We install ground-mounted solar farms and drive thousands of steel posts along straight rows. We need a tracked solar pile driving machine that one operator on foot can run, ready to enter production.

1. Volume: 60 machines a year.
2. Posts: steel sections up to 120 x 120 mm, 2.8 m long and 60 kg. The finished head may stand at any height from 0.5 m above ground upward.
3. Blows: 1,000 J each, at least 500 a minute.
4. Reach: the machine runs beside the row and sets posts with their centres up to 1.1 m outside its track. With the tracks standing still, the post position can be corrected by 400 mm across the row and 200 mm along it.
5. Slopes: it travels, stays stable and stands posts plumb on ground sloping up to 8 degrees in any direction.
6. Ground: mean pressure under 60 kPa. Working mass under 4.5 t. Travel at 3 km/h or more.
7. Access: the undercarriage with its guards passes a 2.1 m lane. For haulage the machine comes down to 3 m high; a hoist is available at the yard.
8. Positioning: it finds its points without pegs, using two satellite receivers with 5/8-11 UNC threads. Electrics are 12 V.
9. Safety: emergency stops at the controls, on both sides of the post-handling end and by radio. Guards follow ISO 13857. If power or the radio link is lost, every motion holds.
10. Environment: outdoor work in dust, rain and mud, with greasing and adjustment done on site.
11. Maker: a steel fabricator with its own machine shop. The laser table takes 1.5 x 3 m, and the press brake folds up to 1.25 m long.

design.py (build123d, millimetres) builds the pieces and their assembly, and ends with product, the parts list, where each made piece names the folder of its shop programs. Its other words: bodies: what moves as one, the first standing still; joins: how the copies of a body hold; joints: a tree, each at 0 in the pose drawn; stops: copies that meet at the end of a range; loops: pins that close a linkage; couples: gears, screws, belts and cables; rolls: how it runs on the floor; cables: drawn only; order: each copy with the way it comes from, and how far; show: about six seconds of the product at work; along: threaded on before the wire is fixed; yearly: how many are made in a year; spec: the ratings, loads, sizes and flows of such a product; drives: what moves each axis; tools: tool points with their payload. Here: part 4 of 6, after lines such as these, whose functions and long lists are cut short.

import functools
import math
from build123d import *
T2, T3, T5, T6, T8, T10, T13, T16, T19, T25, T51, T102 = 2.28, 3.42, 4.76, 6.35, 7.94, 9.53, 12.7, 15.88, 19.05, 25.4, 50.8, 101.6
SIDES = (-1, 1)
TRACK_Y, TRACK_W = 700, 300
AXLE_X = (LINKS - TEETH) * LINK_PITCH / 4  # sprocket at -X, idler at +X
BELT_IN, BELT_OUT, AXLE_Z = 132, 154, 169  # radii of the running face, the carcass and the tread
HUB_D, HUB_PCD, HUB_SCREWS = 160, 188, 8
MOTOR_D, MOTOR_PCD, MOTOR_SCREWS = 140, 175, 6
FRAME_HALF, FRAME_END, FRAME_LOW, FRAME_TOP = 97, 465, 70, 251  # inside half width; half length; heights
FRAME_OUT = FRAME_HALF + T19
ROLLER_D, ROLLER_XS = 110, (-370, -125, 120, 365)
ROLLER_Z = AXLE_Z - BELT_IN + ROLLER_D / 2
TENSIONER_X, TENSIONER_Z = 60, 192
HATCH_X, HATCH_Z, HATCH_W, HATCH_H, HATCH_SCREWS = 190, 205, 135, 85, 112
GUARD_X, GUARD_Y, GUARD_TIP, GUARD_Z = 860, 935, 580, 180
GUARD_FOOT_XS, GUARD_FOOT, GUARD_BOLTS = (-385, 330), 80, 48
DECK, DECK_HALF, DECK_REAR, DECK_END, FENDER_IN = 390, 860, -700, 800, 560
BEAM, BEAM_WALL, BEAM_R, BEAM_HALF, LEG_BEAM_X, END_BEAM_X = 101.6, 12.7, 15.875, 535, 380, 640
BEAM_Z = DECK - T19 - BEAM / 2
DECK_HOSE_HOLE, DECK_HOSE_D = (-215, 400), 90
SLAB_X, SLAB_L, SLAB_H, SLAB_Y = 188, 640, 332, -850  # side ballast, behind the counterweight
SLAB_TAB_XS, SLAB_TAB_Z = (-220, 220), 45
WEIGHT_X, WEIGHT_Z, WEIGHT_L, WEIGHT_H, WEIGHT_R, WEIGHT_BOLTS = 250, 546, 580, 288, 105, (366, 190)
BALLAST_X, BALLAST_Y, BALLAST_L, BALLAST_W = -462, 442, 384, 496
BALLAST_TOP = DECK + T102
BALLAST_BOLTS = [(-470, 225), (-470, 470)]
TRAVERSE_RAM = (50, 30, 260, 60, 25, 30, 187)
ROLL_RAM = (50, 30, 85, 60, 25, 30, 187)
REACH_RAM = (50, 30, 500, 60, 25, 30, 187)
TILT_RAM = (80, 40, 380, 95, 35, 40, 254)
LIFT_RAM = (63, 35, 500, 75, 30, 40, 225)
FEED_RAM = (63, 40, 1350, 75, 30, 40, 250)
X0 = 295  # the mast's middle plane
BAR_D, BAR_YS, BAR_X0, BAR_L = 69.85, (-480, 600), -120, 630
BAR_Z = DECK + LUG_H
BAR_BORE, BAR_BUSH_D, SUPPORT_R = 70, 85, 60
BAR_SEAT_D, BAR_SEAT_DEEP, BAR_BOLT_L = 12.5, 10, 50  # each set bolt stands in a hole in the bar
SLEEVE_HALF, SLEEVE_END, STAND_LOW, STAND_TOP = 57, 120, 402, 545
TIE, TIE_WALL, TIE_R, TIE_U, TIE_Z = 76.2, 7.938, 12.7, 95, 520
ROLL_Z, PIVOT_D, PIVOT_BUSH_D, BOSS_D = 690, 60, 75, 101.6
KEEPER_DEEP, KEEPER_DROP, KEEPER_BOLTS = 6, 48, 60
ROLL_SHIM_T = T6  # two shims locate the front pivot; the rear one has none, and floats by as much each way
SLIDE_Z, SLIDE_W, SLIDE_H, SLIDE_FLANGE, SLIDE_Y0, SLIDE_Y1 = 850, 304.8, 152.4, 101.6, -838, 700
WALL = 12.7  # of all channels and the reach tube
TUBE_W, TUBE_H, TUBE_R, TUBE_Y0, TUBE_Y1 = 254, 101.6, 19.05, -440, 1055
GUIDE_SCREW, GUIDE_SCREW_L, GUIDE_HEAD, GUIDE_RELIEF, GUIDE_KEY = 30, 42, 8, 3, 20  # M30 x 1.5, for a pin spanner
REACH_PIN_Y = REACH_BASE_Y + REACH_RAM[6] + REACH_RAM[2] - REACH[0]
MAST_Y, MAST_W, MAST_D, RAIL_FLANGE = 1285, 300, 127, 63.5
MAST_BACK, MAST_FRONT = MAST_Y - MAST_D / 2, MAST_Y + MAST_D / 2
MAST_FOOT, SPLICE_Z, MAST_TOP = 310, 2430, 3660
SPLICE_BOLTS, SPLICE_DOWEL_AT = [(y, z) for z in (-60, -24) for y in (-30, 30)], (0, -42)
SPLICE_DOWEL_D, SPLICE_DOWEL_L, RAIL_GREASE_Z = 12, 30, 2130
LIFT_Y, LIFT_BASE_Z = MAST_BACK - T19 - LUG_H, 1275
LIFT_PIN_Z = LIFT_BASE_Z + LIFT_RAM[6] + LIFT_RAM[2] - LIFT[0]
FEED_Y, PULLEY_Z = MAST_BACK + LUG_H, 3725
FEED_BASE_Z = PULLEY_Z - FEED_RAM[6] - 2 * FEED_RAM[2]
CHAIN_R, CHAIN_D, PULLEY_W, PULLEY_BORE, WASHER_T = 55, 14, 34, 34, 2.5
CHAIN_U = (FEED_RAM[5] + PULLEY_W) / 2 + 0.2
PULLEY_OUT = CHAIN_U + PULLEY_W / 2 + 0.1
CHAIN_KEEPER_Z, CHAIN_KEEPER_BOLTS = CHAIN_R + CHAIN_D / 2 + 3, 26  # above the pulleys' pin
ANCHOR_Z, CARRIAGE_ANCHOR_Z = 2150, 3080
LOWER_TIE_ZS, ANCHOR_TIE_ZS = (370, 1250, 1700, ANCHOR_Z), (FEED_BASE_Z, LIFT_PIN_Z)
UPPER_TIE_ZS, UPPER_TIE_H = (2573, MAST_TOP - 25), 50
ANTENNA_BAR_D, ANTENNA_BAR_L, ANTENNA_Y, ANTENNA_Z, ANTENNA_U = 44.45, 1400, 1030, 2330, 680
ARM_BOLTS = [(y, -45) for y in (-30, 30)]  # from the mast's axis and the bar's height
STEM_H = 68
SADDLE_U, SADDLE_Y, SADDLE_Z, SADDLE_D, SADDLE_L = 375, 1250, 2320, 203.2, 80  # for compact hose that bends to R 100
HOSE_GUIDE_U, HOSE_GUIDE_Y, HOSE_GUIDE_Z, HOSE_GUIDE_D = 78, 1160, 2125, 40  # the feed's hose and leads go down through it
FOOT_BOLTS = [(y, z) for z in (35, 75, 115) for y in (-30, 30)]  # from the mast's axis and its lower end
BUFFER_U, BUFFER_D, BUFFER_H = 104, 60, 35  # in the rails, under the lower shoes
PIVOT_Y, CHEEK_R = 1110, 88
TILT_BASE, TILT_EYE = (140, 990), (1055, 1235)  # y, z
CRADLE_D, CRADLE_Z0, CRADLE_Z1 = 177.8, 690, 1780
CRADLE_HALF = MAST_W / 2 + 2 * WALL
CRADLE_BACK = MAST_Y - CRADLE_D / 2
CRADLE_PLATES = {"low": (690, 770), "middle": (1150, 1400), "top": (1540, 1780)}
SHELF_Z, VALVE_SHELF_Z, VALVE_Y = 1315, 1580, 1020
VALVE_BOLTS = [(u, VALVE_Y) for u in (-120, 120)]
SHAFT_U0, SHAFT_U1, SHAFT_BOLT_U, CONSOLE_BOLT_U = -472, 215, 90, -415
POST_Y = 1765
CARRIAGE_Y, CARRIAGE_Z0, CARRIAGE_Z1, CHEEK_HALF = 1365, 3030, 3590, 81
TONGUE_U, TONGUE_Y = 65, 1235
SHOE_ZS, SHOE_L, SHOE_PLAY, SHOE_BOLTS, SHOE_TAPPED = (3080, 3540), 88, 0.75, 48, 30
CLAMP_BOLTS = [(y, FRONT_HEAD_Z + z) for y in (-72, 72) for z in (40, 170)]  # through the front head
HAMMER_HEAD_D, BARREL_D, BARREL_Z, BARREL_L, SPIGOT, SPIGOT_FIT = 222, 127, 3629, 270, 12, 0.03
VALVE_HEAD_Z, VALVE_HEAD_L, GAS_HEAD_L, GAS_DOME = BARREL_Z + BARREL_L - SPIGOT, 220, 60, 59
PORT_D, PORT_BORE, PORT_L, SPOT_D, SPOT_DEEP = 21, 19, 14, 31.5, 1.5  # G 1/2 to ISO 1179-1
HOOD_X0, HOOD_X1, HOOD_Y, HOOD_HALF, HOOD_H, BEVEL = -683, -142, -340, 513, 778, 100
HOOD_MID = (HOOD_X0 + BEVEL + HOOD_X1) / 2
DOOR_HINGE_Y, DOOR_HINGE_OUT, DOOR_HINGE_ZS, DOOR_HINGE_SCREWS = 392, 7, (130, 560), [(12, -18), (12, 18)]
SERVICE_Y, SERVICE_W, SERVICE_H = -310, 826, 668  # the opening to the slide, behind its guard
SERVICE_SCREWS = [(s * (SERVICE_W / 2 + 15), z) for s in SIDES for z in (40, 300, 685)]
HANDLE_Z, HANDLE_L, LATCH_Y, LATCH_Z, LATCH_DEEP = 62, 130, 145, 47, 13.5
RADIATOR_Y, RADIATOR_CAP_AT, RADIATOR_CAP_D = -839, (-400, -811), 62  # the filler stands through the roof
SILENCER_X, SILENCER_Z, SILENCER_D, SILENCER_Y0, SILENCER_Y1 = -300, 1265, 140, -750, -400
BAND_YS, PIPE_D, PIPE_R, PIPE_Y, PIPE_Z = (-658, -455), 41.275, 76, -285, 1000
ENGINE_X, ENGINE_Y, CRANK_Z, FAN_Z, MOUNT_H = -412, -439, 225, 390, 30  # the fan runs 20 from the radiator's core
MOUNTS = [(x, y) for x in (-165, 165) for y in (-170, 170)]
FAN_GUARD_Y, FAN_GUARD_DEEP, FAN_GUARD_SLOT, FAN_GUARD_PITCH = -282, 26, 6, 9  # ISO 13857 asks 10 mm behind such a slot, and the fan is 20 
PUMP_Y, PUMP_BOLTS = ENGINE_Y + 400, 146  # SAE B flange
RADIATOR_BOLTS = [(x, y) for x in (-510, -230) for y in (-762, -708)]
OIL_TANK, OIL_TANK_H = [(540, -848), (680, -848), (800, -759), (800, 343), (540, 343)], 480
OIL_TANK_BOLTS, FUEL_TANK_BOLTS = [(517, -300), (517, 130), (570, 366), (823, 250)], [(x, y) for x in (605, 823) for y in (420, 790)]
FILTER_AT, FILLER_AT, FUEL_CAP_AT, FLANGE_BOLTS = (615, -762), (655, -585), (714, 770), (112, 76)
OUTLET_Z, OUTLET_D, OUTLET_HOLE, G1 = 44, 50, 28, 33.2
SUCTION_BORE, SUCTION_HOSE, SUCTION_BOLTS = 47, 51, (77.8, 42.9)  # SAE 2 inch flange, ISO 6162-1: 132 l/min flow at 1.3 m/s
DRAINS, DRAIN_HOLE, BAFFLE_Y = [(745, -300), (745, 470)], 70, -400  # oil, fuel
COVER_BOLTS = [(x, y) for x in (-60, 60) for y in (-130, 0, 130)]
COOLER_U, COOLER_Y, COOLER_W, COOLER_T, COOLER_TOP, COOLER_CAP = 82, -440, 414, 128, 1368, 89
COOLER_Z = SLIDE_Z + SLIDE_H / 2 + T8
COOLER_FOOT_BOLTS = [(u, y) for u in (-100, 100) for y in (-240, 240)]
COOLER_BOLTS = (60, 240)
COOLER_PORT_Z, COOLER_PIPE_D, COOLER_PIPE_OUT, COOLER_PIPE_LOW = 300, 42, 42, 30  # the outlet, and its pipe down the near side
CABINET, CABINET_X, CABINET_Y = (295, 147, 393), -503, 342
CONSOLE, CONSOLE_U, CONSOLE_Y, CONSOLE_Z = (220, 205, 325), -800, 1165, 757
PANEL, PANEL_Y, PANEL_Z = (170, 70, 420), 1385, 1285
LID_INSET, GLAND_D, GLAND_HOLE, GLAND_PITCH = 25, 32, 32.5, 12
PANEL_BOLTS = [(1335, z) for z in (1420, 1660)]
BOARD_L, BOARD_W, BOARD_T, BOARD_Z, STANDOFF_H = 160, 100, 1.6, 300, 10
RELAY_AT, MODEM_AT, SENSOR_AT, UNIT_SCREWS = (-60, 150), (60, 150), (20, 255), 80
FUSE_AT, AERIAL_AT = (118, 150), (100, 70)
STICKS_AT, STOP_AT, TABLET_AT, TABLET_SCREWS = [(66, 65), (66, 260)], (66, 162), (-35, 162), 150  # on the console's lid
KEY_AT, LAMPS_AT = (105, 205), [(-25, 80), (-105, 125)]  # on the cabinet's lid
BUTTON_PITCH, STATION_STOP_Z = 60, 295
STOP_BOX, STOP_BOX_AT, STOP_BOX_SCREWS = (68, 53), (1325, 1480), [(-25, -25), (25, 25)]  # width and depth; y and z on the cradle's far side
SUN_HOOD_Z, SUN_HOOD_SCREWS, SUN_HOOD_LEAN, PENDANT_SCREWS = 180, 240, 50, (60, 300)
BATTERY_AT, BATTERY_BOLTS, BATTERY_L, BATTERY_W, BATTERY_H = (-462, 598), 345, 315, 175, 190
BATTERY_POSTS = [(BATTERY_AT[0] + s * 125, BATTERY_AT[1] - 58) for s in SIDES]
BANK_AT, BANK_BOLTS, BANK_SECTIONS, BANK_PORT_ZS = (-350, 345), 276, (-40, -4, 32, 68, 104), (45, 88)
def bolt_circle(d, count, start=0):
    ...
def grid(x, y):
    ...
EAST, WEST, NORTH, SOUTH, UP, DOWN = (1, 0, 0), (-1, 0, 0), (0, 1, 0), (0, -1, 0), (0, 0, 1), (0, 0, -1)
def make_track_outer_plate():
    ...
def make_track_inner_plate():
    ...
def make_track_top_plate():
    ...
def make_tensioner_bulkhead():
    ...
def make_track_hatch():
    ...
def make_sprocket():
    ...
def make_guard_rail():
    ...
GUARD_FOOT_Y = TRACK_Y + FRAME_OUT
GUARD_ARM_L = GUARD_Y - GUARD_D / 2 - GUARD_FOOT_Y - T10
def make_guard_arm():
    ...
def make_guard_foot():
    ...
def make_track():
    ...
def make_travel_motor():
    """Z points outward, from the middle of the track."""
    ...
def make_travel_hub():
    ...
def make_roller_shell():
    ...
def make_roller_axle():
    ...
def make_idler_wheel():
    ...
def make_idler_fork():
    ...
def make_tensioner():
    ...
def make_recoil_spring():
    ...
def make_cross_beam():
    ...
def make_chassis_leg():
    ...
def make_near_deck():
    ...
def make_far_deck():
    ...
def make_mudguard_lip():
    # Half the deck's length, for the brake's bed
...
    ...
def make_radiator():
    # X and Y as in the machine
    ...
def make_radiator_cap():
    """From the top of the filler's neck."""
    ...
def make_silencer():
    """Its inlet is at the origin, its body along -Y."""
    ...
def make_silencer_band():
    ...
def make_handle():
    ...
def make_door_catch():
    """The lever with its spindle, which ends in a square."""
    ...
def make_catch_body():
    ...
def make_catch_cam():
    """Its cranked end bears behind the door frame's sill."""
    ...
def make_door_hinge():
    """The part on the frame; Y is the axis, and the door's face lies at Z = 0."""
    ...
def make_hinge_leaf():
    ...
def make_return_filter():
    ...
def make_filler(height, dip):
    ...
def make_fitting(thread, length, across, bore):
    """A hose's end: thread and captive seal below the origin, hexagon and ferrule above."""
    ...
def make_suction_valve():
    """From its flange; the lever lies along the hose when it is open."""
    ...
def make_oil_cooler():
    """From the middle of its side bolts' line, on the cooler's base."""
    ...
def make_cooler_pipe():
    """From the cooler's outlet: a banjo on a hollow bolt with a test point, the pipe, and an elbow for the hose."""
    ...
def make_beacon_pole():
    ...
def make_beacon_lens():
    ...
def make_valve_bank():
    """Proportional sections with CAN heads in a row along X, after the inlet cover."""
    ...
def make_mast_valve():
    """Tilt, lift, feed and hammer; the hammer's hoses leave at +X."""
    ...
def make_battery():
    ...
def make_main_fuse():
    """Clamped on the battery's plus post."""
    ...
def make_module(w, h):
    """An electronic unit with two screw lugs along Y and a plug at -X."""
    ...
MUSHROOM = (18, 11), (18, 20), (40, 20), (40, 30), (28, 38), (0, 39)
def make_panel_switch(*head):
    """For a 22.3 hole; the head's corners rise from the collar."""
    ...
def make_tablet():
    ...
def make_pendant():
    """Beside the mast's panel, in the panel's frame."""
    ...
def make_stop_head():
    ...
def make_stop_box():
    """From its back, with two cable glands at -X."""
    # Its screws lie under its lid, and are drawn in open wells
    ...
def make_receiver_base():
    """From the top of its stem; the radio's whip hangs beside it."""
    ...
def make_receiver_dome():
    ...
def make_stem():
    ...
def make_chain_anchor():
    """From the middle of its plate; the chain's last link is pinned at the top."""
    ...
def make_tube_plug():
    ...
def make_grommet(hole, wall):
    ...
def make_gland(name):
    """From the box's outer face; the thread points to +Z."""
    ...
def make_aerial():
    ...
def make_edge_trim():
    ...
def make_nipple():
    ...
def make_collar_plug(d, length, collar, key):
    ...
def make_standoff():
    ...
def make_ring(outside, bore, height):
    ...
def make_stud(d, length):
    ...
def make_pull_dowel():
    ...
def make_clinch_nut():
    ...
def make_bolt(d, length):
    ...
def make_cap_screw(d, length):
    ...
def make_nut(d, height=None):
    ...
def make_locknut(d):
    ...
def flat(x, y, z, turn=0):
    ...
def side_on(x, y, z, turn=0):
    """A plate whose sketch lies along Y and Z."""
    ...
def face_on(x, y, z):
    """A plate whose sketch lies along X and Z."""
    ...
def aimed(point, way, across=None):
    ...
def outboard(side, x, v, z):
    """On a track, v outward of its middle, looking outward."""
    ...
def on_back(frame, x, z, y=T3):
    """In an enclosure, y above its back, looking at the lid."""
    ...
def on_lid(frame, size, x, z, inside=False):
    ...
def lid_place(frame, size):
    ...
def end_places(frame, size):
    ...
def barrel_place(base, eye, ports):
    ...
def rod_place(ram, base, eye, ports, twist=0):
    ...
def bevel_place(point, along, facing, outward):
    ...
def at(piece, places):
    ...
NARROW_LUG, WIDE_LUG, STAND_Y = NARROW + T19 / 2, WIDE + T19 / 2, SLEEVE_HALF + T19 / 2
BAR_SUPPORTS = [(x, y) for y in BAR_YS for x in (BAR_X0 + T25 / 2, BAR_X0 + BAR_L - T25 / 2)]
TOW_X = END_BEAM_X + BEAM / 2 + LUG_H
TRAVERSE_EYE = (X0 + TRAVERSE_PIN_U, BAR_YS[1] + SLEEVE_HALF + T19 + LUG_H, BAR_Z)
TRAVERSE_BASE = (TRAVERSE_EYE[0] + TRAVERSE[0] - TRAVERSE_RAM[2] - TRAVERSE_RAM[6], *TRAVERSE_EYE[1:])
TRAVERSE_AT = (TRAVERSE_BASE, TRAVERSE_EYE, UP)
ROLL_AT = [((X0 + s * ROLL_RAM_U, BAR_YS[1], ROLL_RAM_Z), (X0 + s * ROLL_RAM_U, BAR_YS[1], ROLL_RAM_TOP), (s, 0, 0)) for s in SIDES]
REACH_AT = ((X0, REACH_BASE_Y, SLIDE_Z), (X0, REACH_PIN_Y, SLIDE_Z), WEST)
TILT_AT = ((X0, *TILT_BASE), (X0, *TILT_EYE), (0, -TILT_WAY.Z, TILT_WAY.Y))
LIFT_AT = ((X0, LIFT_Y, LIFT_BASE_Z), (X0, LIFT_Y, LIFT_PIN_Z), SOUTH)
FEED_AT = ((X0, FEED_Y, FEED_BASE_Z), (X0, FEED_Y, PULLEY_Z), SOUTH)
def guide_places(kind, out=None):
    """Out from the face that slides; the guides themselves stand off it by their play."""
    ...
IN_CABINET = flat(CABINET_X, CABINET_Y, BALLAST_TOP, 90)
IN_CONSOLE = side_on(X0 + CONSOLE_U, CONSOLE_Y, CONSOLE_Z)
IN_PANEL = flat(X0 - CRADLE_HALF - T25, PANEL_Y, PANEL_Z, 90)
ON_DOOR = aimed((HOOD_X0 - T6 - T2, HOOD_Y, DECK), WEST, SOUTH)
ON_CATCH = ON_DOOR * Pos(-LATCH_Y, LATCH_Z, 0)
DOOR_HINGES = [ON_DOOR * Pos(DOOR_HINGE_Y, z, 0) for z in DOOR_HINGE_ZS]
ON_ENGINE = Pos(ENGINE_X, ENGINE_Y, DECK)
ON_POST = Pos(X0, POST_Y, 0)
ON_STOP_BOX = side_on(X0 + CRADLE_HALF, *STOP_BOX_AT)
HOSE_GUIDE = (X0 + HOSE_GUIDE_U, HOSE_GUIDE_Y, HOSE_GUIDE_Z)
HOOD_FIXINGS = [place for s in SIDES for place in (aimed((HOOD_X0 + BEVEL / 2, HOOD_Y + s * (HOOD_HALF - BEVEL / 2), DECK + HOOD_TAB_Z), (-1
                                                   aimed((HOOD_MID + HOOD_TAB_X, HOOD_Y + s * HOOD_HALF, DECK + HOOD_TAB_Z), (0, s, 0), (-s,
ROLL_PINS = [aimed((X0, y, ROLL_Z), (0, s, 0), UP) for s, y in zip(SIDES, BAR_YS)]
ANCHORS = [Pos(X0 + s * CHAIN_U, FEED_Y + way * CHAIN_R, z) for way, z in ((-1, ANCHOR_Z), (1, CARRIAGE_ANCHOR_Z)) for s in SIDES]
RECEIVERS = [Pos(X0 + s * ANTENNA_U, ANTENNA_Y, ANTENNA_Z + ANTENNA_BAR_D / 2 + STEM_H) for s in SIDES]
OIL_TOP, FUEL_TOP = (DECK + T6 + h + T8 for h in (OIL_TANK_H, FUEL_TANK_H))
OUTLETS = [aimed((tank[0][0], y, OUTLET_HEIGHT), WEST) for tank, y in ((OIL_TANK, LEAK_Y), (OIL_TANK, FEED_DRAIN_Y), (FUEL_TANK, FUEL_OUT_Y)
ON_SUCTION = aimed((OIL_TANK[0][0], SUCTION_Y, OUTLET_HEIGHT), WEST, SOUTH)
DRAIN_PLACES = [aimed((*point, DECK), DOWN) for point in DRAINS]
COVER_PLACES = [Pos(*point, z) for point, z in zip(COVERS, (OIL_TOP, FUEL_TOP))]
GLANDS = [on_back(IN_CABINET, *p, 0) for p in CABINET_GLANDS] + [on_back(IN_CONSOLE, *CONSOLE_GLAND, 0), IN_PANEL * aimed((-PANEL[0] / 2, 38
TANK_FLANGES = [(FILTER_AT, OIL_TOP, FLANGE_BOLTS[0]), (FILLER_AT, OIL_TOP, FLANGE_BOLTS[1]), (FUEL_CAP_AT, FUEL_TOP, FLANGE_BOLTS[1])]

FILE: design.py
HAMMER_PORTS = {z: aimed((X0, POST_Y - HAMMER_HEAD_D / 2 + SPOT_DEEP, VALVE_HEAD_Z + z), SOUTH, EAST) for z in PORT_ENDS}
CYLINDER_PLUGS = [ON_POST * Pos(0, 0, BARREL_Z) * aimed(mouth + way * sunk, -way) for mouth, way, _, sunk in (cylinder_cross_hole(angle, z) for angle, z, _ in PILOT_WAYS)]
HEAD_PLUGS = [ON_POST * Pos(0, 0, VALVE_HEAD_Z) * aimed(mouth + way * sunk, -way) for mouth, way, _, sunk in (head_cross_hole(angle, z) for angle, _, z in PILOT_WAYS)]
CHEEK_OUT, COOLER_X = CHEEK_HALF + T19, X0 + COOLER_U

if __name__ == "__main__":
    assembly = Compound(children=[
        # Chassis
        Pos(0, 0, DECK - T19 / 2) * make_near_deck(),  # Near deck-1
        Pos(0, 0, DECK - T19 / 2) * make_far_deck(),  # Far deck-1
        *at(make_cross_beam(), [face_on(x, BEAM_HALF, BEAM_Z) for x in (-END_BEAM_X, -LEG_BEAM_X, LEG_BEAM_X, END_BEAM_X)]),  # Cross beam
        *at(make_chassis_leg(), [aimed((a * LEG_BEAM_X + b * (BEAM + T19) / 2, 0, 0), (s, 0, 0), (0, s, 0)) for s in SIDES for a in SIDES for b in SIDES]),  # Chassis leg
        *at(make_mudguard_lip(), [aimed((a * DECK_END / 2, s * DECK_HALF, DECK), (s, 0, 0), (0, s, 0)) for s in SIDES for a in SIDES]),  # Mudguard lip
        *at(make_track_inner_plate(), [face_on(0, s * (TRACK_Y - FRAME_HALF - T19 / 2), 0) for s in SIDES]),  # Track inner plate
        *at(make_track_outer_plate(), [face_on(0, s * (TRACK_Y + FRAME_HALF + T19 / 2), 0) for s in SIDES]),  # Track outer plate
        *at(make_track_top_plate(), [Pos(0, s * TRACK_Y, FRAME_TOP + T16 / 2) for s in SIDES]),  # Track top plate
        *at(make_tensioner_bulkhead(), [side_on(TENSIONER_X, s * TRACK_Y, TENSIONER_Z) for s in SIDES]),  # Tensioner bulkhead
        *at(make_bar_support(), [side_on(x, y, BAR_Z) for x, y in BAR_SUPPORTS]),  # Bar support
        *at(make_ballast_tab(), [face_on(SLAB_X + x, SLAB_Y + T102 + T16 / 2, DECK + SLAB_TAB_Z) for x in SLAB_TAB_XS]),  # Ballast tab
        *at(make_hood_tab(), [place * Pos(0, 0, -T8 / 2) for place in HOOD_FIXINGS]),  # Hood tab
        side_on(BALLAST_X - BALLAST_L / 2 - 14, CABINET_Y + CABINET[0] / 2 + 8, DECK) * make_cabinet_guard(),  # Cabinet guard-1
        *at(make_small_lug(), [flat(-TOW_X, 0, BEAM_Z + s * NARROW_LUG, 90) for s in SIDES]
            + [Pos(0, s * NARROW_LUG, 0) * face_on(*TRAVERSE_BASE) for s in SIDES]
            + [Pos(0, 0, s * NARROW_LUG) * flat(*point) for point in (TRAVERSE_EYE, REACH_AT[0]) for s in SIDES]),  # Small lug
        face_on(SLAB_X, SLAB_Y + T102 / 2, DECK) * make_side_ballast(),  # Side ballast-1
        *at(make_bolt(16, 45), [aimed((SLAB_X + x, SLAB_Y + T102 + T16, DECK + SLAB_TAB_Z), NORTH) for x in SLAB_TAB_XS]),  # Tab bolt
        face_on(WEIGHT_X, SLAB_Y - T51 / 2, WEIGHT_Z) * make_counterweight(),  # Counterweight-1
        *at(make_ring(37, 21, 3), [face_on(WEIGHT_X + x, SLAB_Y - T51, WEIGHT_Z + z) for x, z in grid(*WEIGHT_BOLTS)]),  # Weight washer
        *at(make_bolt(20, 90), [face_on(WEIGHT_X + x, SLAB_Y - T51 - 3, WEIGHT_Z + z) for x, z in grid(*WEIGHT_BOLTS)]),  # Weight bolt
        Pos(BALLAST_X, BALLAST_Y, DECK + T102 / 2) * make_deck_ballast(),  # Deck ballast-1
        *at(make_bolt(16, 120), [Pos(x, y, BALLAST_TOP) for x, y in BALLAST_BOLTS]),  # Ballast bolt
        # Tracks
        *at(make_track(), [face_on(0, s * TRACK_Y, AXLE_Z) for s in SIDES]),  # Track
        *at(make_travel_motor(), [outboard(s, -AXLE_X, 0, AXLE_Z) for s in SIDES]),  # Travel motor
        *at(make_travel_hub(), [outboard(s, -AXLE_X, 0, AXLE_Z) for s in SIDES]),  # Travel hub
        *at(make_cap_screw(12, 40), [outboard(s, x - AXLE_X, -FRAME_OUT, AXLE_Z + z) * Rot(180, 0, 0) for s in SIDES for x, z in bolt_circle(MOTOR_PCD, MOTOR_SCREWS)]),  # Motor screw
        *at(make_sprocket(), [outboard(s, -AXLE_X, 0, AXLE_Z) * Rot(0, 0, 90 + 90 * s) for s in SIDES]),  # Sprocket
        *at(make_cap_screw(12, 45), [outboard(s, x - AXLE_X, T25 / 2, AXLE_Z + z) for s in SIDES for x, z in bolt_circle(HUB_PCD, HUB_SCREWS)]),  # Sprocket screw
        *at(make_roller_axle(), [outboard(s, x, 0, ROLLER_Z) for s in SIDES for x in ROLLER_XS]),  # Roller axle
        *at(make_roller_shell(), [outboard(s, x, 0, ROLLER_Z) for s in SIDES for x in ROLLER_XS]),  # Roller shell
        *at(make_bolt(16, 45), [aimed((x, s * TRACK_Y + v * FRAME_OUT, ROLLER_Z), (0, v, 0)) for v in SIDES for s in SIDES for x in ROLLER_XS]),  # Roller bolt
        *at(make_idler_fork(), [face_on(AXLE_X, s * TRACK_Y, AXLE_Z) for s in SIDES]),  # Idler fork
        *at(make_idler_wheel(), [face_on(AXLE_X, s * TRACK_Y, AXLE_Z) for s in SIDES]),  # Idler wheel
        *at(make_tensioner(), [side_on(TENSIONER_X + T19 / 2, s * TRACK_Y, TENSIONER_Z) for s in SIDES]),  # Tensioner
        *at(make_recoil_spring(), [side_on(TENSIONER_X + T19 / 2, s * TRACK_Y, TENSIONER_Z) for s in SIDES]),  # Recoil spring
        *at(make_nut(24), [aimed((TENSIONER_X - T19 / 2, s * TRACK_Y, TENSIONER_Z), WEST) for s in SIDES]),  # Tensioner nut
        *at(make_track_hatch(), [face_on(HATCH_X, s * (GUARD_FOOT_Y + T3 / 2), HATCH_Z) for s in SIDES]),  # Track hatch
        *at(make_bolt(8, 16), [outboard(s, HATCH_X + a * HATCH_SCREWS / 2, FRAME_OUT + T3, HATCH_Z) for s in SIDES for a in SIDES]),  # Hatch bolt
        *at(make_guard_rail(), [flat(0, s * GUARD_Y, GUARD_Z, 90 - 90 * s) for s in SIDES]),  # Guard rail
        *at(make_guard_arm(), [Pos(x, s * (GUARD_FOOT_Y + T10 + GUARD_ARM_L / 2), GUARD_Z) for s in SIDES for x in GUARD_FOOT_XS]),  # Guard arm
        *at(make_guard_foot(), [face_on(x, s * (GUARD_FOOT_Y + T10 / 2), GUARD_Z) for s in SIDES for x in GUARD_FOOT_XS]),  # Guard foot
        *at(make_bolt(12, 25), [outboard(s, x + a * GUARD_BOLTS / 2, FRAME_OUT + T10, GUARD_Z - 30) for s in SIDES for x in GUARD_FOOT_XS for a in SIDES]),  # Guard bolt
        # Engine and hood
        *at(make_engine_mount(), [ON_ENGINE * Pos(x, y, 0) for x, y in MOUNTS]),  # Engine mount
        ON_ENGINE * make_engine(),  # Engine-1
        ON_ENGINE * aimed((0, -304, FAN_Z), SOUTH) * make_engine_fan(),  # Engine fan-1
        ON_ENGINE * face_on(0, FAN_GUARD_Y, FAN_Z) * make_fan_guard(),  # Fan guard-1
        ON_ENGINE * make_air_cleaner(),  # Air cleaner-1
        *at(make_bolt(10, 20), [ON_ENGINE * Pos(x, y, MOUNT_H + 12) for x, y in MOUNTS]),  # Engine bolt
        Pos(ENGINE_X, PUMP_Y, DECK + CRANK_Z) * make_pump(),  # Pump-1
        *at(make_cap_screw(12, 35), [aimed((ENGINE_X + s * PUMP_BOLTS / 2, PUMP_Y + 14, DECK + CRANK_Z), NORTH) for s in SIDES]),  # Pump screw
        Pos(0, 0, DECK) * make_radiator(),  # Radiator-1
        Pos(*RADIATOR_CAP_AT, DECK + HOOD_H + 8) * make_radiator_cap(),  # Radiator cap-1
        *at(make_bolt(10, 20), [Pos(x, y, DECK + 6) for x, y in RADIATOR_BOLTS]),  # Radiator bolt
        face_on(HOOD_MID, HOOD_Y - HOOD_HALF - T2 / 2, DECK) * make_near_hood_side(),  # Near hood side-1
        face_on(HOOD_MID, HOOD_Y + HOOD_HALF + T2 / 2, DECK) * make_far_hood_side(),  # Far hood side-1
        face_on(HOOD_MID, HOOD_Y + HOOD_HALF + T2 / 2, DECK) * make_edge_trim(),  # Edge trim-1
        Pos(*DECK_HOSE_HOLE, DECK - T19) * make_grommet(DECK_HOSE_D, T19),  # Deck grommet-1
        face_on(0, HOOD_Y, DECK) * make_hood_roof(),  # Hood roof-1
        side_on(HOOD_X1 + 1.5 * T2, SERVICE_Y, DECK) * make_engine_guard(),  # Engine guard-1
        *at(make_clinch_nut(), [aimed((HOOD_X1, SERVICE_Y + y, DECK + z), WEST) for y, z in SERVICE_SCREWS]),  # Guard nut
        *at(make_cap_screw(6, 10), [aimed((HOOD_X1 + 2 * T2, SERVICE_Y + y, DECK + z), EAST) for y, z in SERVICE_SCREWS]),  # Guard screw
        *at(make_hood_post(), [bevel_place((HOOD_X0, HOOD_Y + s * DOOR_HALF, DECK), (1, s, 0), (s, -1, 0), (-1, s, 0)) for s in SIDES]),  # Hood post
        bevel_place((HOOD_X0, HOOD_Y, DECK + DOOR_H), NORTH, (1, 0, -1), (-1, 0, 1)) * make_hood_rail(),  # Hood rail-1
        side_on(HOOD_X0 - T6 / 2, HOOD_Y, DECK) * make_door_frame(),  # Door frame-1
        side_on(HOOD_X0 - T6 - T2 / 2, HOOD_Y, DECK) * make_hood_door(),  # Hood door-1
        *at(make_door_hinge(), DOOR_HINGES),  # Door hinge
        *at(make_hinge_leaf(), DOOR_HINGES),  # Hinge leaf
        *at(make_cap_screw(6, 10), [place * Pos(x, y, 2) for place in DOOR_HINGES for x, y in DOOR_HINGE_SCREWS]),  # Door screw
        ON_DOOR * Pos(0, HANDLE_Z, 0) * make_handle(),  # Door handle-1
        ON_CATCH * make_door_catch(),  # Door catch-1
        ON_CATCH * make_catch_body(),  # Catch body-1
        ON_CATCH * Location((0, 0, -T2), (180, 0, 0)) * make_nut(22),  # Catch nut-1
        ON_CATCH * make_catch_cam(),  # Catch cam-1
        ON_CATCH * Location((0, 0, -LATCH_DEEP), (180, 0, 0)) * make_cap_screw(6, 10),  # Catch screw-1
        *at(make_cap_screw(6, 12), [ON_DOOR * Location((s * HANDLE_L / 2, HANDLE_Z, -T2), (180, 0, 0)) for s in SIDES]),  # Handle screw
        *at(make_bolt(8, 12), [place * Pos(0, 0, T2) for place in HOOD_FIXINGS]),  # Hood bolt
        Pos(SILENCER_X, SILENCER_Y1, SILENCER_Z) * make_silencer(),  # Silencer-1
        *at(make_silencer_band(), [Pos(SILENCER_X, y, SILENCER_Z) for y in BAND_YS]),  # Silencer band
        *at(make_nut(10), [aimed((SILENCER_X, y, DECK + HOOD_H), DOWN) for y in BAND_YS]),  # Band nut
        Pos(SILENCER_X, PIPE_Y, PIPE_Z) * make_exhaust_pipe(),  # Exhaust pipe-1
        # Tanks
        Pos(0, 0, DECK + T6 / 2) * make_oil_tank_floor(),  # Oil tank floor-1
        Pos(0, 0, DECK + T6) * make_oil_tank_front(),  # Oil tank front-1
        Pos(0, 0, DECK + T6) * make_oil_tank_back(),  # Oil tank back-1
        Pos(0, 0, OIL_TOP - T8 / 2) * make_oil_tank_lid(),  # Oil tank lid-1
        Pos(0, 0, DECK + T6 / 2) * make_fuel_tank_floor(),  # Fuel tank floor-1
        Pos(0, 0, DECK + T6) * make_fuel_tank_front(),  # Fuel tank front-1
        Pos(0, 0, DECK + T6) * make_fuel_tank_back(),  # Fuel tank back-1
        Pos(0, 0, FUEL_TOP - T8 / 2) * make_fuel_tank_lid(),  # Fuel tank lid-1
        face_on((OIL_TANK[3][0] + OIL_TANK[4][0]) / 2, BAFFLE_Y, DECK + T6) * make_tank_baffle(),  # Tank baffle-1
        *at(make_tank_cover(), [place * Pos(0, 0, T6 / 2) for place in COVER_PLACES]),  # Tank cover
        *at(make_bolt(8, 16), [place * Pos(x, y, T6) for place in COVER_PLACES for x, y in COVER_BOLTS]),  # Cover bolt
        ON_SUCTION * Pos(0, 0, T19 / 2) * make_suction_pad(),  # Suction pad-1
        ON_SUCTION * Pos(0, 0, T19) * make_suction_valve(),  # Suction valve-1
        *at(make_cap_screw(12, 30), [ON_SUCTION * Pos(x, y, T19 + 14) for x, y in grid(*SUCTION_BOLTS)]),  # Suction screw
        *at(make_tank_boss(), OUTLETS + DRAIN_PLACES),  # Tank boss
        *at(make_collar_plug(G1, G1_L, 40, 17), [place * Pos(0, 0, OUTLET_L) for place in DRAIN_PLACES]),  # Drain plug
        *at(make_fitting(G1, G1_L, 41, 24), [place * Pos(0, 0, OUTLET_L) for place in OUTLETS]),  # Tank fitting
        *at(make_bolt(12, 25), [Pos(x, y, DECK + T6) for x, y in OIL_TANK_BOLTS + FUEL_TANK_BOLTS]),  # Tank bolt
        Pos(*FILTER_AT, OIL_TOP) * make_return_filter(),  # Return filter-1
        Pos(*FILLER_AT, OIL_TOP) * make_filler(165, 160),  # Oil filler-1
        Pos(*FUEL_CAP_AT, FUEL_TOP) * make_filler(52, 600),  # Fuel filler-1
        *at(make_bolt(8, 16), [Pos(x + s * span / 2, y, z + 8) for (x, y), z, span in TANK_FLANGES for s in SIDES]),  # Flange bolt
        # Battery, valve bank and cabinet
        Pos(*BATTERY_AT, BALLAST_TOP) * make_battery(),  # Battery-1
        Pos(*BATTERY_POSTS[1], BALLAST_TOP + BATTERY_H) * make_main_fuse(),  # Main fuse-1
        Pos(*BATTERY_AT, BALLAST_TOP + BATTERY_H + T6 / 2) * make_battery_bar(),  # Battery bar-1
        Pos(*BATTERY_AT, BALLAST_TOP + T6 / 2) * make_battery_tray(),  # Battery tray-1
        *at(make_stud(8, 230), [Pos(BATTERY_AT[0] + s * BATTERY_BOLTS / 2, BATTERY_AT[1], BALLAST_TOP + 210) for s in SIDES]),  # Battery rod
        *at(make_nut(8), [Pos(BATTERY_AT[0] + s * BATTERY_BOLTS / 2, BATTERY_AT[1], BALLAST_TOP + z + T6) for z in (0, BATTERY_H) for s in SIDES]),  # Battery nut
        flat(*BANK_AT, BALLAST_TOP, 90) * make_valve_bank(),  # Valve bank-1
        *at(make_bolt(10, 30), [Pos(BANK_AT[0], BANK_AT[1] + s * BANK_BOLTS / 2, BALLAST_TOP + 14) for s in SIDES]),  # Bank bolt
        IN_CABINET * make_cabinet_shell(),  # Cabinet shell-1
        end_places(IN_CABINET, CABINET)[0] * make_cabinet_floor(),  # Cabinet floor-1
        end_places(IN_CABINET, CABINET)[1] * make_cabinet_top(),  # Cabinet top-1
        lid_place(IN_CABINET, CABINET) * make_cabinet_lid(),  # Cabinet lid-1
        *at(make_bolt(10, 25), [Pos(x, y, BALLAST_TOP + T13) for x, y in CABINET_BOLTS]),  # Cabinet bolt
        *at(make_standoff(), [on_back(IN_CABINET, *p) for p in BOARD_POSTS]),  # Board standoff
        on_back(IN_CABINET, 0, BOARD_Z, T3 + STANDOFF_H) * make_control_board(),  # Control board-1
        *at(make_cap_screw(3, 6), [on_back(IN_CABINET, *p, T3 + STANDOFF_H + BOARD_T) for p in BOARD_POSTS]),  # Board screw
        on_back(IN_CABINET, *RELAY_AT) * make_module(45, 95),  # Safety relay-1
        on_back(IN_CABINET, *MODEM_AT) * make_module(64, 40),  # Radio modem-1
        on_back(IN_CABINET, *FUSE_AT) * make_module(24, 34),  # Relay fuse-1
        IN_CABINET * Pos(*AERIAL_AT, CABINET[2]) * make_aerial(),  # Aerial-1
        on_lid(IN_CABINET, CABINET, *KEY_AT) * make_panel_switch((20, 12), (8, 12), (8, 30), (0, 30)),  # Key switch-1
        *at(make_panel_switch((22, 14), (0, 15)), [on_lid(IN_CABINET, CABINET, *p) for p in LAMPS_AT]),  # Signal lamp
        # Traverse
        *at(make_traverse_bar(), [side_on(BAR_X0, y, BAR_Z) for y in BAR_YS]),  # Traverse bar
        *at(make_bolt(12, BAR_BOLT_L), [Pos(x, y, BAR_Z + BAR_D / 2 - BAR_SEAT_DEEP + BAR_BOLT_L) for x, y in BAR_SUPPORTS]),  # Bar set bolt
        *at(make_nut(12), [Pos(x, y, BAR_Z + SUPPORT_R) for x, y in BAR_SUPPORTS]),  # Bar locknut
        barrel_place(*TRAVERSE_AT) * make_barrel(TRAVERSE_RAM),  # Traverse barrel-1
        rod_place(TRAVERSE_RAM, *TRAVERSE_AT, 90) * make_ram_rod(TRAVERSE_RAM),  # Traverse rod-1
        *at(make_rear_stand(), [face_on(X0, BAR_YS[0] + s * STAND_Y, ROLL_Z) for s in SIDES]),  # Rear stand
        *at(make_front_stand(), [face_on(X0, BAR_YS[1] + s * STAND_Y, ROLL_Z) for s in SIDES]),  # Front stand
        *at(make_bush_plate(), [side_on(X0 + s * (SLEEVE_END + T25 / 2), y, BAR_Z) for y in BAR_YS for s in SIDES]),  # Bush plate
        *at(make_floating_bush(), [aimed((X0 + s * (SLEEVE_END + T25), BAR_YS[0], BAR_Z), (-s, 0, 0)) for s in SIDES]),  # Floating bush
        *at(make_traverse_bush(), [aimed((X0 + s * (SLEEVE_END + T25), BAR_YS[1], BAR_Z), (-s, 0, 0)) for s in SIDES]),  # Traverse bush
        *at(make_nipple(), [Pos(X0 + s * (SLEEVE_END + T25 / 2), y, STAND_TOP) for y in BAR_YS for s in SIDES]
            + [aimed((X0 + s * (CRADLE_HALF + T25 / 2), PIVOT_Y - CHEEK_R, SLIDE_Z), SOUTH) for s in SIDES]),  # Bush nipple
        *at(make_traverse_tie(), [face_on(X0 + s * TIE_U, BAR_YS[1] - SLEEVE_HALF - T19, TIE_Z) for s in SIDES]),  # Traverse tie
        *at(make_roll_pin(), ROLL_PINS),  # Roll pin
        *at(make_roll_shim(), [face_on(X0, BAR_YS[1] + s * (SLEEVE_HALF - ROLL_SHIM_T / 2), ROLL_Z) for s in SIDES]),  # Roll shim
        *at(make_keeper(), [face_on(X0, y + s * (SLEEVE_HALF + T19 + T8 / 2), ROLL_Z) for s, y in zip(SIDES, BAR_YS)]),  # Keeper
        *at(make_bolt(10, 25), [aimed((X0 + a * KEEPER_BOLTS / 2, y + s * (SLEEVE_HALF + T19 + T8), ROLL_Z - KEEPER_DROP), (0, s, 0)) for s, y in zip(SIDES, BAR_YS) for a in SIDES]),  # Keeper bolt
        *at(make_roll_spacer(), [Pos(0, s * (SLEEVE_HALF - ROLL_SPACER_L / 2), 0) * face_on(*ram[0]) for ram in ROLL_AT for s in SIDES]),  # Roll spacer
        *at(make_barrel(ROLL_RAM), [barrel_place(*ram) for ram in ROLL_AT]),  # Roll barrel
        *at(make_ram_rod(ROLL_RAM), [rod_place(ROLL_RAM, *ram) for ram in ROLL_AT]),  # Roll rod
        # Slide frame
        aimed((X0 - SLIDE_W / 2, SLIDE_Y0, SLIDE_Z), NORTH, UP) * make_left_slide_channel(),  # Left slide channel-1
        aimed((X0 + SLIDE_W / 2, SLIDE_Y0, SLIDE_Z), NORTH, DOWN) * make_right_slide_channel(),  # Right slide channel-1
        *at(make_rear_yoke(), [face_on(X0, BAR_YS[0] + s * NARROW_LUG, ROLL_Z) for s in SIDES]),  # Rear yoke
        *at(make_front_yoke(), [face_on(X0, BAR_YS[1] + s * NARROW_LUG, ROLL_Z) for s in SIDES]),  # Front yoke
        *at(make_roll_boss(), [face_on(X0, y, ROLL_Z) for y in BAR_YS]),  # Roll boss
        face_on(X0, SLIDE_Y0 - T13 / 2, SLIDE_Z) * make_tail_plate(),  # Tail plate-1
        *at(make_pivot_bush(), [aimed((X0, y + s * ROLL_BOSS_L / 2, ROLL_Z), (0, -s, 0)) for y in BAR_YS for s in SIDES]
            + [aimed((X0 + s * CRADLE_HALF, PIVOT_Y, SLIDE_Z), (s, 0, 0)) for s in SIDES]),  # Pivot bush
        *at(make_fixed_guide(), guide_places("fixed")),  # Fixed guide
        *at(make_set_guide(), guide_places("set")),  # Set guide
        *at(make_nut(GUIDE_SCREW), guide_places("set", 2 * WALL)),  # Guide locknut
        *at(make_nipple(), guide_places("fixed", 2 * WALL) + [place * Pos(0, 0, GUIDE_SCREW_L) for place in guide_places("set")]),  # Guide nipple
        barrel_place(*REACH_AT) * make_barrel(REACH_RAM),  # Reach barrel-1
        rod_place(REACH_RAM, *REACH_AT) * make_ram_rod(REACH_RAM),  # Reach rod-1
        Pos(X0, COOLER_Y, COOLER_Z - T8 / 2) * make_cooler_base(),  # Cooler base-1
        *at(make_cooler_side(), [face_on(COOLER_X, COOLER_Y + s * (COOLER_W + T5) / 2, COOLER_Z) for s in SIDES]),  # Cooler side
        face_on(COOLER_X, COOLER_Y, COOLER_TOP) * make_cooler_cap(),  # Cooler cap-1
        Pos(COOLER_X + 15, COOLER_Y, COOLER_Z) * make_oil_cooler(),  # Oil cooler-1
        Pos(COOLER_X + 15, COOLER_Y - COOLER_W / 2, COOLER_Z + COOLER_PORT_Z) * make_cooler_pipe(),  # Cooler pipe-1
        *at(make_bolt(8, 16), [aimed((COOLER_X + 15, COOLER_Y + s * (COOLER_W / 2 + T5), COOLER_Z + z), (0, s, 0)) for s in SIDES for z in COOLER_BOLTS]),  # Cooler bolt
        *at(make_bolt(10, 20), [Pos(X0 + u, COOLER_Y + y, COOLER_Z) for u, y in COOLER_FOOT_BOLTS]),  # Cooler foot bolt
        Pos(COOLER_X, COOLER_Y, COOLER_TOP) * make_beacon_pole(),  # Beacon pole-1
        Pos(COOLER_X, COOLER_Y, COOLER_TOP) * make_beacon_lens(),  # Beacon lens-1
        # Reach tube and console
        aimed((X0, TUBE_Y0, SLIDE_Z), NORTH, WEST) * make_reach_tube(),  # Reach tube-1
        *at(make_head_plate(), [side_on(X0 + s * (TUBE_W + T19) / 2, PIVOT_Y, SLIDE_Z) for s in SIDES]),  # Head plate
        *at(make_tilt_boss(), [aimed((X0 + s * TILT_BOSS_U, PIVOT_Y, SLIDE_Z), (s, 0, 0), UP) for s in SIDES]),  # Tilt boss

        *at(make_tilt_anchor(), [side_on(X0 + s * WIDE_LUG, *TILT_BASE) for s in SIDES]),  # Tilt anchor
        *at(make_reach_boss(), [Pos(X0, REACH_PIN_Y, SLIDE_Z + s * (TUBE_H - REACH_BOSS_L) / 2) for s in SIDES]),  # Reach boss
        aimed((X0, PIVOT_Y, SLIDE_Z), EAST, UP) * make_tilt_shaft(),  # Tilt shaft-1
        *at(make_bolt(16, 130), [Pos(X0 + s * SHAFT_BOLT_U, PIVOT_Y, SLIDE_Z + BOSS_D / 2) for s in SIDES]),  # Shaft bolt
        *at(make_locknut(16), [aimed((X0 + s * SHAFT_BOLT_U, PIVOT_Y, SLIDE_Z - BOSS_D / 2), DOWN) for s in SIDES]),  # Shaft nut
        barrel_place(*TILT_AT) * make_barrel(TILT_RAM),  # Tilt barrel-1
        rod_place(TILT_RAM, *TILT_AT) * make_ram_rod(TILT_RAM),  # Tilt rod-1
        IN_CONSOLE * make_console_front(),  # Console front-1
        IN_CONSOLE * make_console_back(),  # Console back-1
        *at(make_console_end(), end_places(IN_CONSOLE, CONSOLE)),  # Console end
        IN_CONSOLE * Pos(0, 0, -T6 / 2) * make_console_guard(),  # Console guard-1
        aimed((X0 + CONSOLE_BOLT_U, PIVOT_Y, SLIDE_Z), EAST, UP) * make_console_hub(),  # Console hub-1
        Pos(X0 + CONSOLE_BOLT_U, PIVOT_Y, SLIDE_Z + CONSOLE_HUB_D / 2) * make_bolt(12, 100),  # Console bolt-1
        aimed((X0 + CONSOLE_BOLT_U, PIVOT_Y, SLIDE_Z - CONSOLE_HUB_D / 2), DOWN) * make_locknut(12),  # Console nut-1
        lid_place(IN_CONSOLE, CONSOLE) * make_console_lid(),  # Console lid-1
        IN_CONSOLE * Pos(-CONSOLE[0] / 2, SUN_HOOD_Z, CONSOLE[2] / 2) * make_sun_hood(),  # Sun hood-1
        *at(make_clinch_nut(), [IN_CONSOLE * aimed((T3 - CONSOLE[0] / 2, SUN_HOOD_Z, (CONSOLE[2] + s * SUN_HOOD_SCREWS) / 2), EAST) for s in SIDES]),  # Sun hood nut
        *at(make_cap_screw(6, 12), [IN_CONSOLE * aimed((-CONSOLE[0] / 2 - T3, SUN_HOOD_Z, (CONSOLE[2] + s * SUN_HOOD_SCREWS) / 2), WEST) for s in SIDES]),  # Sun hood screw
        on_lid(IN_CONSOLE, CONSOLE, *TABLET_AT) * make_tablet(),  # Tablet-1
        *at(make_cap_screw(5, 10), [on_lid(IN_CONSOLE, CONSOLE, TABLET_AT[0], TABLET_AT[1] + s * TABLET_SCREWS / 2, True) for s in SIDES]),  # Tablet screw
        *at(make_panel_switch((12, 22), (8, 22), (8, 50), (20, 56), (22, 78), (12, 85), (0, 85)), [on_lid(IN_CONSOLE, CONSOLE, *p) for p in STICKS_AT]),  # Joystick
        on_lid(IN_CONSOLE, CONSOLE, *STOP_AT) * make_panel_switch(*MUSHROOM),  # Stop button-1
        # Cradle
        flat(X0 - CRADLE_HALF, MAST_Y, CRADLE_Z0, -90) * make_left_cradle_channel(),  # Left cradle channel-1
        flat(X0 + CRADLE_HALF, MAST_Y, CRADLE_Z0, 90) * make_right_cradle_channel(),  # Right cradle channel-1
        *at(make_cradle_cheek(), [side_on(X0 + s * (CRADLE_HALF + T25 / 2), PIVOT_Y, SLIDE_Z) for s in SIDES]),  # Cradle cheek
        face_on(X0, CRADLE_BACK - T16 / 2, sum(CRADLE_PLATES["low"]) / 2) * make_low_cradle_plate(),  # Low cradle plate-1
        face_on(X0, CRADLE_BACK - T16 / 2, sum(CRADLE_PLATES["middle"]) / 2) * make_middle_cradle_plate(),  # Middle cradle plate-1
        face_on(X0, CRADLE_BACK - T16 / 2, sum(CRADLE_PLATES["top"]) / 2) * make_top_cradle_plate(),  # Top cradle plate-1
        *at(make_cradle_lug(), [side_on(X0 + s * WIDE_LUG, *TILT_EYE) for s in SIDES]),  # Cradle lug
        Pos(X0, PLATE_BACK, SHELF_Z + T25 / 2) * make_cradle_shelf(),  # Cradle shelf-1
        Pos(X0, PLATE_BACK, VALVE_SHELF_Z - T13 / 2) * make_valve_shelf(),  # Valve shelf-1
        Pos(X0, VALVE_Y, VALVE_SHELF_Z) * make_mast_valve(),  # Mast valve-1
        *at(make_bolt(12, 30), [aimed((X0 + u, y, VALVE_SHELF_Z - T13), DOWN) for u, y in VALVE_BOLTS]),  # Valve bolt
        barrel_place(*LIFT_AT) * make_barrel(LIFT_RAM),  # Lift barrel-1
        rod_place(LIFT_RAM, *LIFT_AT) * make_ram_rod(LIFT_RAM),  # Lift rod-1
        side_on(X0 - CRADLE_HALF - T25 / 2, PANEL_BOLTS[0][0], (PANEL_BOLTS[0][1] + PANEL_BOLTS[1][1]) / 2) * make_panel_pad(),  # Panel pad-1
        IN_PANEL * make_panel_shell(),  # Panel shell-1
        *at(make_panel_end(), end_places(IN_PANEL, PANEL)),  # Panel end
        lid_place(IN_PANEL, PANEL) * make_panel_lid(),  # Panel lid-1
        *at(make_bolt(8, 40), [on_back(IN_PANEL, y - PANEL_Y, z - PANEL_Z) for y, z in PANEL_BOLTS]),  # Panel bolt
        on_back(IN_PANEL, *SENSOR_AT) * make_module(58, 36),  # Inclinometer-1
        IN_PANEL * make_pendant(),  # Button station-1
        on_back(IN_PANEL, PANEL[0] / 2 + 42, STATION_STOP_Z, 72) * make_stop_head(),  # Station stop-1
        ON_STOP_BOX * make_stop_box(),  # Stop box-1
        ON_STOP_BOX * Pos(0, 0, STOP_BOX[1]) * make_stop_head(),  # Stop head-1
        *at(make_cap_screw(5, 16), [ON_STOP_BOX * Pos(x, y, 6) for x, y in STOP_BOX_SCREWS]),  # Stop box screw
        *at(make_cap_screw(5, 12), [IN_PANEL * aimed((PANEL[0] / 2 - T3, 38, z), WEST) for z in PENDANT_SCREWS]),  # Station screw
        *at(make_cap_screw(3, 10), [on_back(frame, *p, T3 + 6) for frame, unit in ((IN_CABINET, RELAY_AT), (IN_CABINET, MODEM_AT), (IN_CABINET, FUSE_AT), (IN_PANEL, SENSOR_AT)) for p in unit_screws(*unit)]),  # Unit screw
        *at(make_cap_screw(5, 12), [on_lid(frame, size, *p) for frame, size in ((IN_CABINET, CABINET), (IN_CONSOLE, CONSOLE), (IN_PANEL, PANEL)) for p in lid_screws(size)]),  # Lid screw
        *at(make_nut(22), [on_lid(IN_CABINET, CABINET, *p, True) for p in (KEY_AT, *LAMPS_AT)] + [aimed((COOLER_X, COOLER_Y, COOLER_TOP - T3), DOWN)]
            + [on_lid(IN_CONSOLE, CONSOLE, *p, True) for p in (*STICKS_AT, STOP_AT)]),  # Switch nut
        *at(make_gland("Signal gland"), GLANDS[:2]),  # Signal gland
        GLANDS[2] * make_gland("Supply gland"),  # Supply gland-1
        GLANDS[3] * make_gland("Console gland"),  # Console gland-1
        GLANDS[4] * make_gland("Panel gland"),  # Panel gland-1
        *at(make_nut(GLAND_D), [place * Pos(0, 0, T3) for place in GLANDS]),  # Gland nut
        # Mast
        Pos(X0, MAST_Y, MAST_FOOT - T19 / 2) * make_mast_foot(),  # Mast foot-1
        *at(make_foot_rib(), [side_on(X0 + s * (MAST_W + T13) / 2, MAST_Y, MAST_FOOT) for s in SIDES]),  # Foot rib
        *at(make_bolt(12, 25), [aimed((X0 + s * (MAST_W / 2 + T13), MAST_Y + y, MAST_FOOT + z), (s, 0, 0)) for s in SIDES for y, z in FOOT_BOLTS]),  # Foot bolt
        *at(make_foot_buffer(), [Pos(X0 + s * BUFFER_U, MAST_Y, MAST_FOOT) for s in SIDES]),  # Foot buffer
        *at(make_lower_rail(), [flat(X0 + s * MAST_W / 2, MAST_Y, MAST_FOOT, s * 90) for s in SIDES]),  # Lower rail
        *at(make_lower_tie(), [face_on(X0, MAST_BACK - T13 / 2, z) for z in LOWER_TIE_ZS]),  # Lower tie
        *at(make_anchor_tie(), [face_on(X0, MAST_BACK - T19 / 2, z) for z in ANCHOR_TIE_ZS]),  # Anchor tie
        *at(make_hinge_lug(), [side_on(X0 + s * (MAST_W - T19) / 2, MAST_Y, SPLICE_Z) for s in SIDES]),  # Hinge lug
        *at(make_nipple(), [aimed((X0 + s * MAST_W / 2, MAST_Y, RAIL_GREASE_Z), (s, 0, 0)) for s in SIDES]),  # Rail nipple
        *at(make_large_lug(), [side_on(X0 + s * WIDE_LUG, y, z, turn) for y, z, turn in ((FEED_Y, FEED_BASE_Z, -90), (LIFT_Y, LIFT_PIN_Z, 90)) for s in SIDES]),  # Large lug
        Pos(X0, FEED_Y, ANCHOR_Z) * make_mast_anchor_plate(),  # Mast anchor plate-1
        Pos(*HOSE_GUIDE) * make_hose_guide(),  # Hose guide-1
        Pos(*HOSE_GUIDE) * Pos(0, 0, -T6 / 2) * make_grommet(HOSE_GUIDE_D, T6),  # Guide grommet-1
        face_on(X0 + MAST_W / 2, SADDLE_Y, SADDLE_Z) * make_hose_arm(),  # Hose arm-1
        side_on(X0 + SADDLE_U + SADDLE_L / 2, SADDLE_Y, SADDLE_Z) * make_hose_saddle(),  # Hose saddle-1
        *at(make_saddle_disc(), [side_on(X0 + SADDLE_U + u, SADDLE_Y, SADDLE_Z, 45) for u in (-T6 / 2, SADDLE_L + T6 / 2)]),  # Saddle disc
        *at(make_upper_rail(), [flat(X0 + s * MAST_W / 2, MAST_Y, SPLICE_Z, s * 90) for s in SIDES]),  # Upper rail
        *at(make_upper_tie(), [face_on(X0, MAST_BACK - T13 / 2, z) for z in UPPER_TIE_ZS]),  # Upper tie
        Pos(X0, MAST_Y, MAST_TOP + T19 / 2) * make_mast_head(),  # Mast head-1
        *at(make_splice_plate(), [side_on(X0 + s * (MAST_W + T19) / 2, MAST_Y, SPLICE_Z) for s in SIDES]),  # Splice plate
        *at(make_bolt(12, 30), [aimed((X0 + s * (MAST_W / 2 + T19), MAST_Y + y, SPLICE_Z + z), (s, 0, 0)) for s in SIDES for y, z in SPLICE_BOLTS]),  # Splice bolt
        *at(make_pull_dowel(), [aimed((X0 + s * (MAST_W / 2 + T19), MAST_Y + SPLICE_DOWEL_AT[0], SPLICE_Z + SPLICE_DOWEL_AT[1]), (-s, 0, 0)) for s in SIDES]),  # Splice dowel
        barrel_place(*FEED_AT) * make_barrel(FEED_RAM),  # Feed barrel-1
        rod_place(FEED_RAM, *FEED_AT) * make_ram_rod(FEED_RAM),  # Feed rod-1
        barrel_place(*FEED_AT) * make_feed_valve(),  # Feed valve-1
        *at(make_pulley(), [side_on(X0 + s * CHAIN_U, FEED_Y, PULLEY_Z) for s in SIDES]),  # Pulley
        *at(make_ring(PULLEY_BORE, 30, 30), [side_on(X0 + s * CHAIN_U - 15, FEED_Y, PULLEY_Z) for s in SIDES]),  # Pulley bush
        *at(make_ring(42, 30, WASHER_T), [aimed((X0 + s * PULLEY_OUT, FEED_Y, PULLEY_Z), (s, 0, 0)) for s in SIDES]),  # Pulley washer
        Pos(X0, FEED_Y, PULLEY_Z + CHAIN_KEEPER_Z + T8 / 2) * make_chain_keeper(),  # Chain keeper-1
        *at(make_bolt(8, 20), [Pos(X0, FEED_Y + s * CHAIN_KEEPER_BOLTS / 2, PULLEY_Z + CHAIN_KEEPER_Z + T8) for s in SIDES]),  # Chain keeper bolt
        *at(make_chain_anchor(), ANCHORS),  # Chain anchor
        *at(make_nut(12), [place * aimed((0, 0, s * T19 / 2), (0, 0, s), EAST) for s in SIDES for place in ANCHORS]),  # Anchor nut
        aimed((X0, ANTENNA_Y, ANTENNA_Z), EAST, NORTH) * make_antenna_bar(),  # Antenna bar-1
        *at(make_tube_plug(), [aimed((X0 + s * ANTENNA_BAR_L / 2, ANTENNA_Y, ANTENNA_Z), (s, 0, 0)) for s in SIDES]),  # Tube plug
        *at(make_antenna_arm(), [side_on(X0 + s * (MAST_W + T8) / 2, ANTENNA_Y, ANTENNA_Z) for s in SIDES]),  # Antenna arm
        *at(make_bolt(12, 20), [aimed((X0 + s * (MAST_W / 2 + T8), MAST_Y + y, ANTENNA_Z + z), (s, 0, 0)) for s in SIDES for y, z in ARM_BOLTS]),  # Arm bolt
        *at(make_stem(), [place * Pos(0, 0, -STEM_H) for place in RECEIVERS]),  # Receiver stem
        *at(make_locknut(12), [place * aimed((0, 0, -STEM_H - ANTENNA_BAR_D), DOWN) for place in RECEIVERS]),  # Stem nut
        *at(make_receiver_base(), [place * Rot(0, 0, -45) for place in RECEIVERS]),  # Receiver
        *at(make_receiver_dome(), RECEIVERS),  # Receiver dome
        # Carriage
        face_on(X0, CARRIAGE_Y + T25 / 2, (CARRIAGE_Z0 + CARRIAGE_Z1) / 2) * make_carriage_plate(),  # Carriage plate-1
        *at(make_cheek(), [side_on(X0 + s * (CHEEK_HALF + T19 / 2), POST_Y, 0) for s in SIDES]),  # Cheek
        *at(make_tongue(), [side_on(X0 + s * (TONGUE_U + T16 / 2), MAST_Y, 0) for s in SIDES]),  # Tongue
        Pos(X0, FEED_Y + CHAIN_R, CARRIAGE_ANCHOR_Z) * make_carriage_anchor_plate(),  # Carriage anchor plate-1
        *at(make_shoe_shim(), [side_on(X0 + s * (TONGUE_U + T16 + T2 / 2), MAST_Y, z) for s in SIDES for z in SHOE_ZS]),  # Shoe shim
        *at(make_shoe(), [aimed((X0 + s * (TONGUE_U + T16 + T2), MAST_Y, z), (-s, 0, 0), NORTH) for s in SIDES for z in SHOE_ZS]),  # Shoe
        *at(make_bolt(10, 40), [aimed((X0 + s * TONGUE_U, MAST_Y, z + a * SHOE_BOLTS / 2), (-s, 0, 0)) for s in SIDES for z in SHOE_ZS for a in SIDES]),  # Shoe bolt
        *at(make_bolt(24, 230), [aimed((X0 - CHEEK_OUT, POST_Y + y, z), WEST) for y, z in CLAMP_BOLTS]),  # Clamp bolt
        *at(make_locknut(24), [aimed((X0 + CHEEK_OUT, POST_Y + y, z), EAST) for y, z in CLAMP_BOLTS]),  # Clamp nut
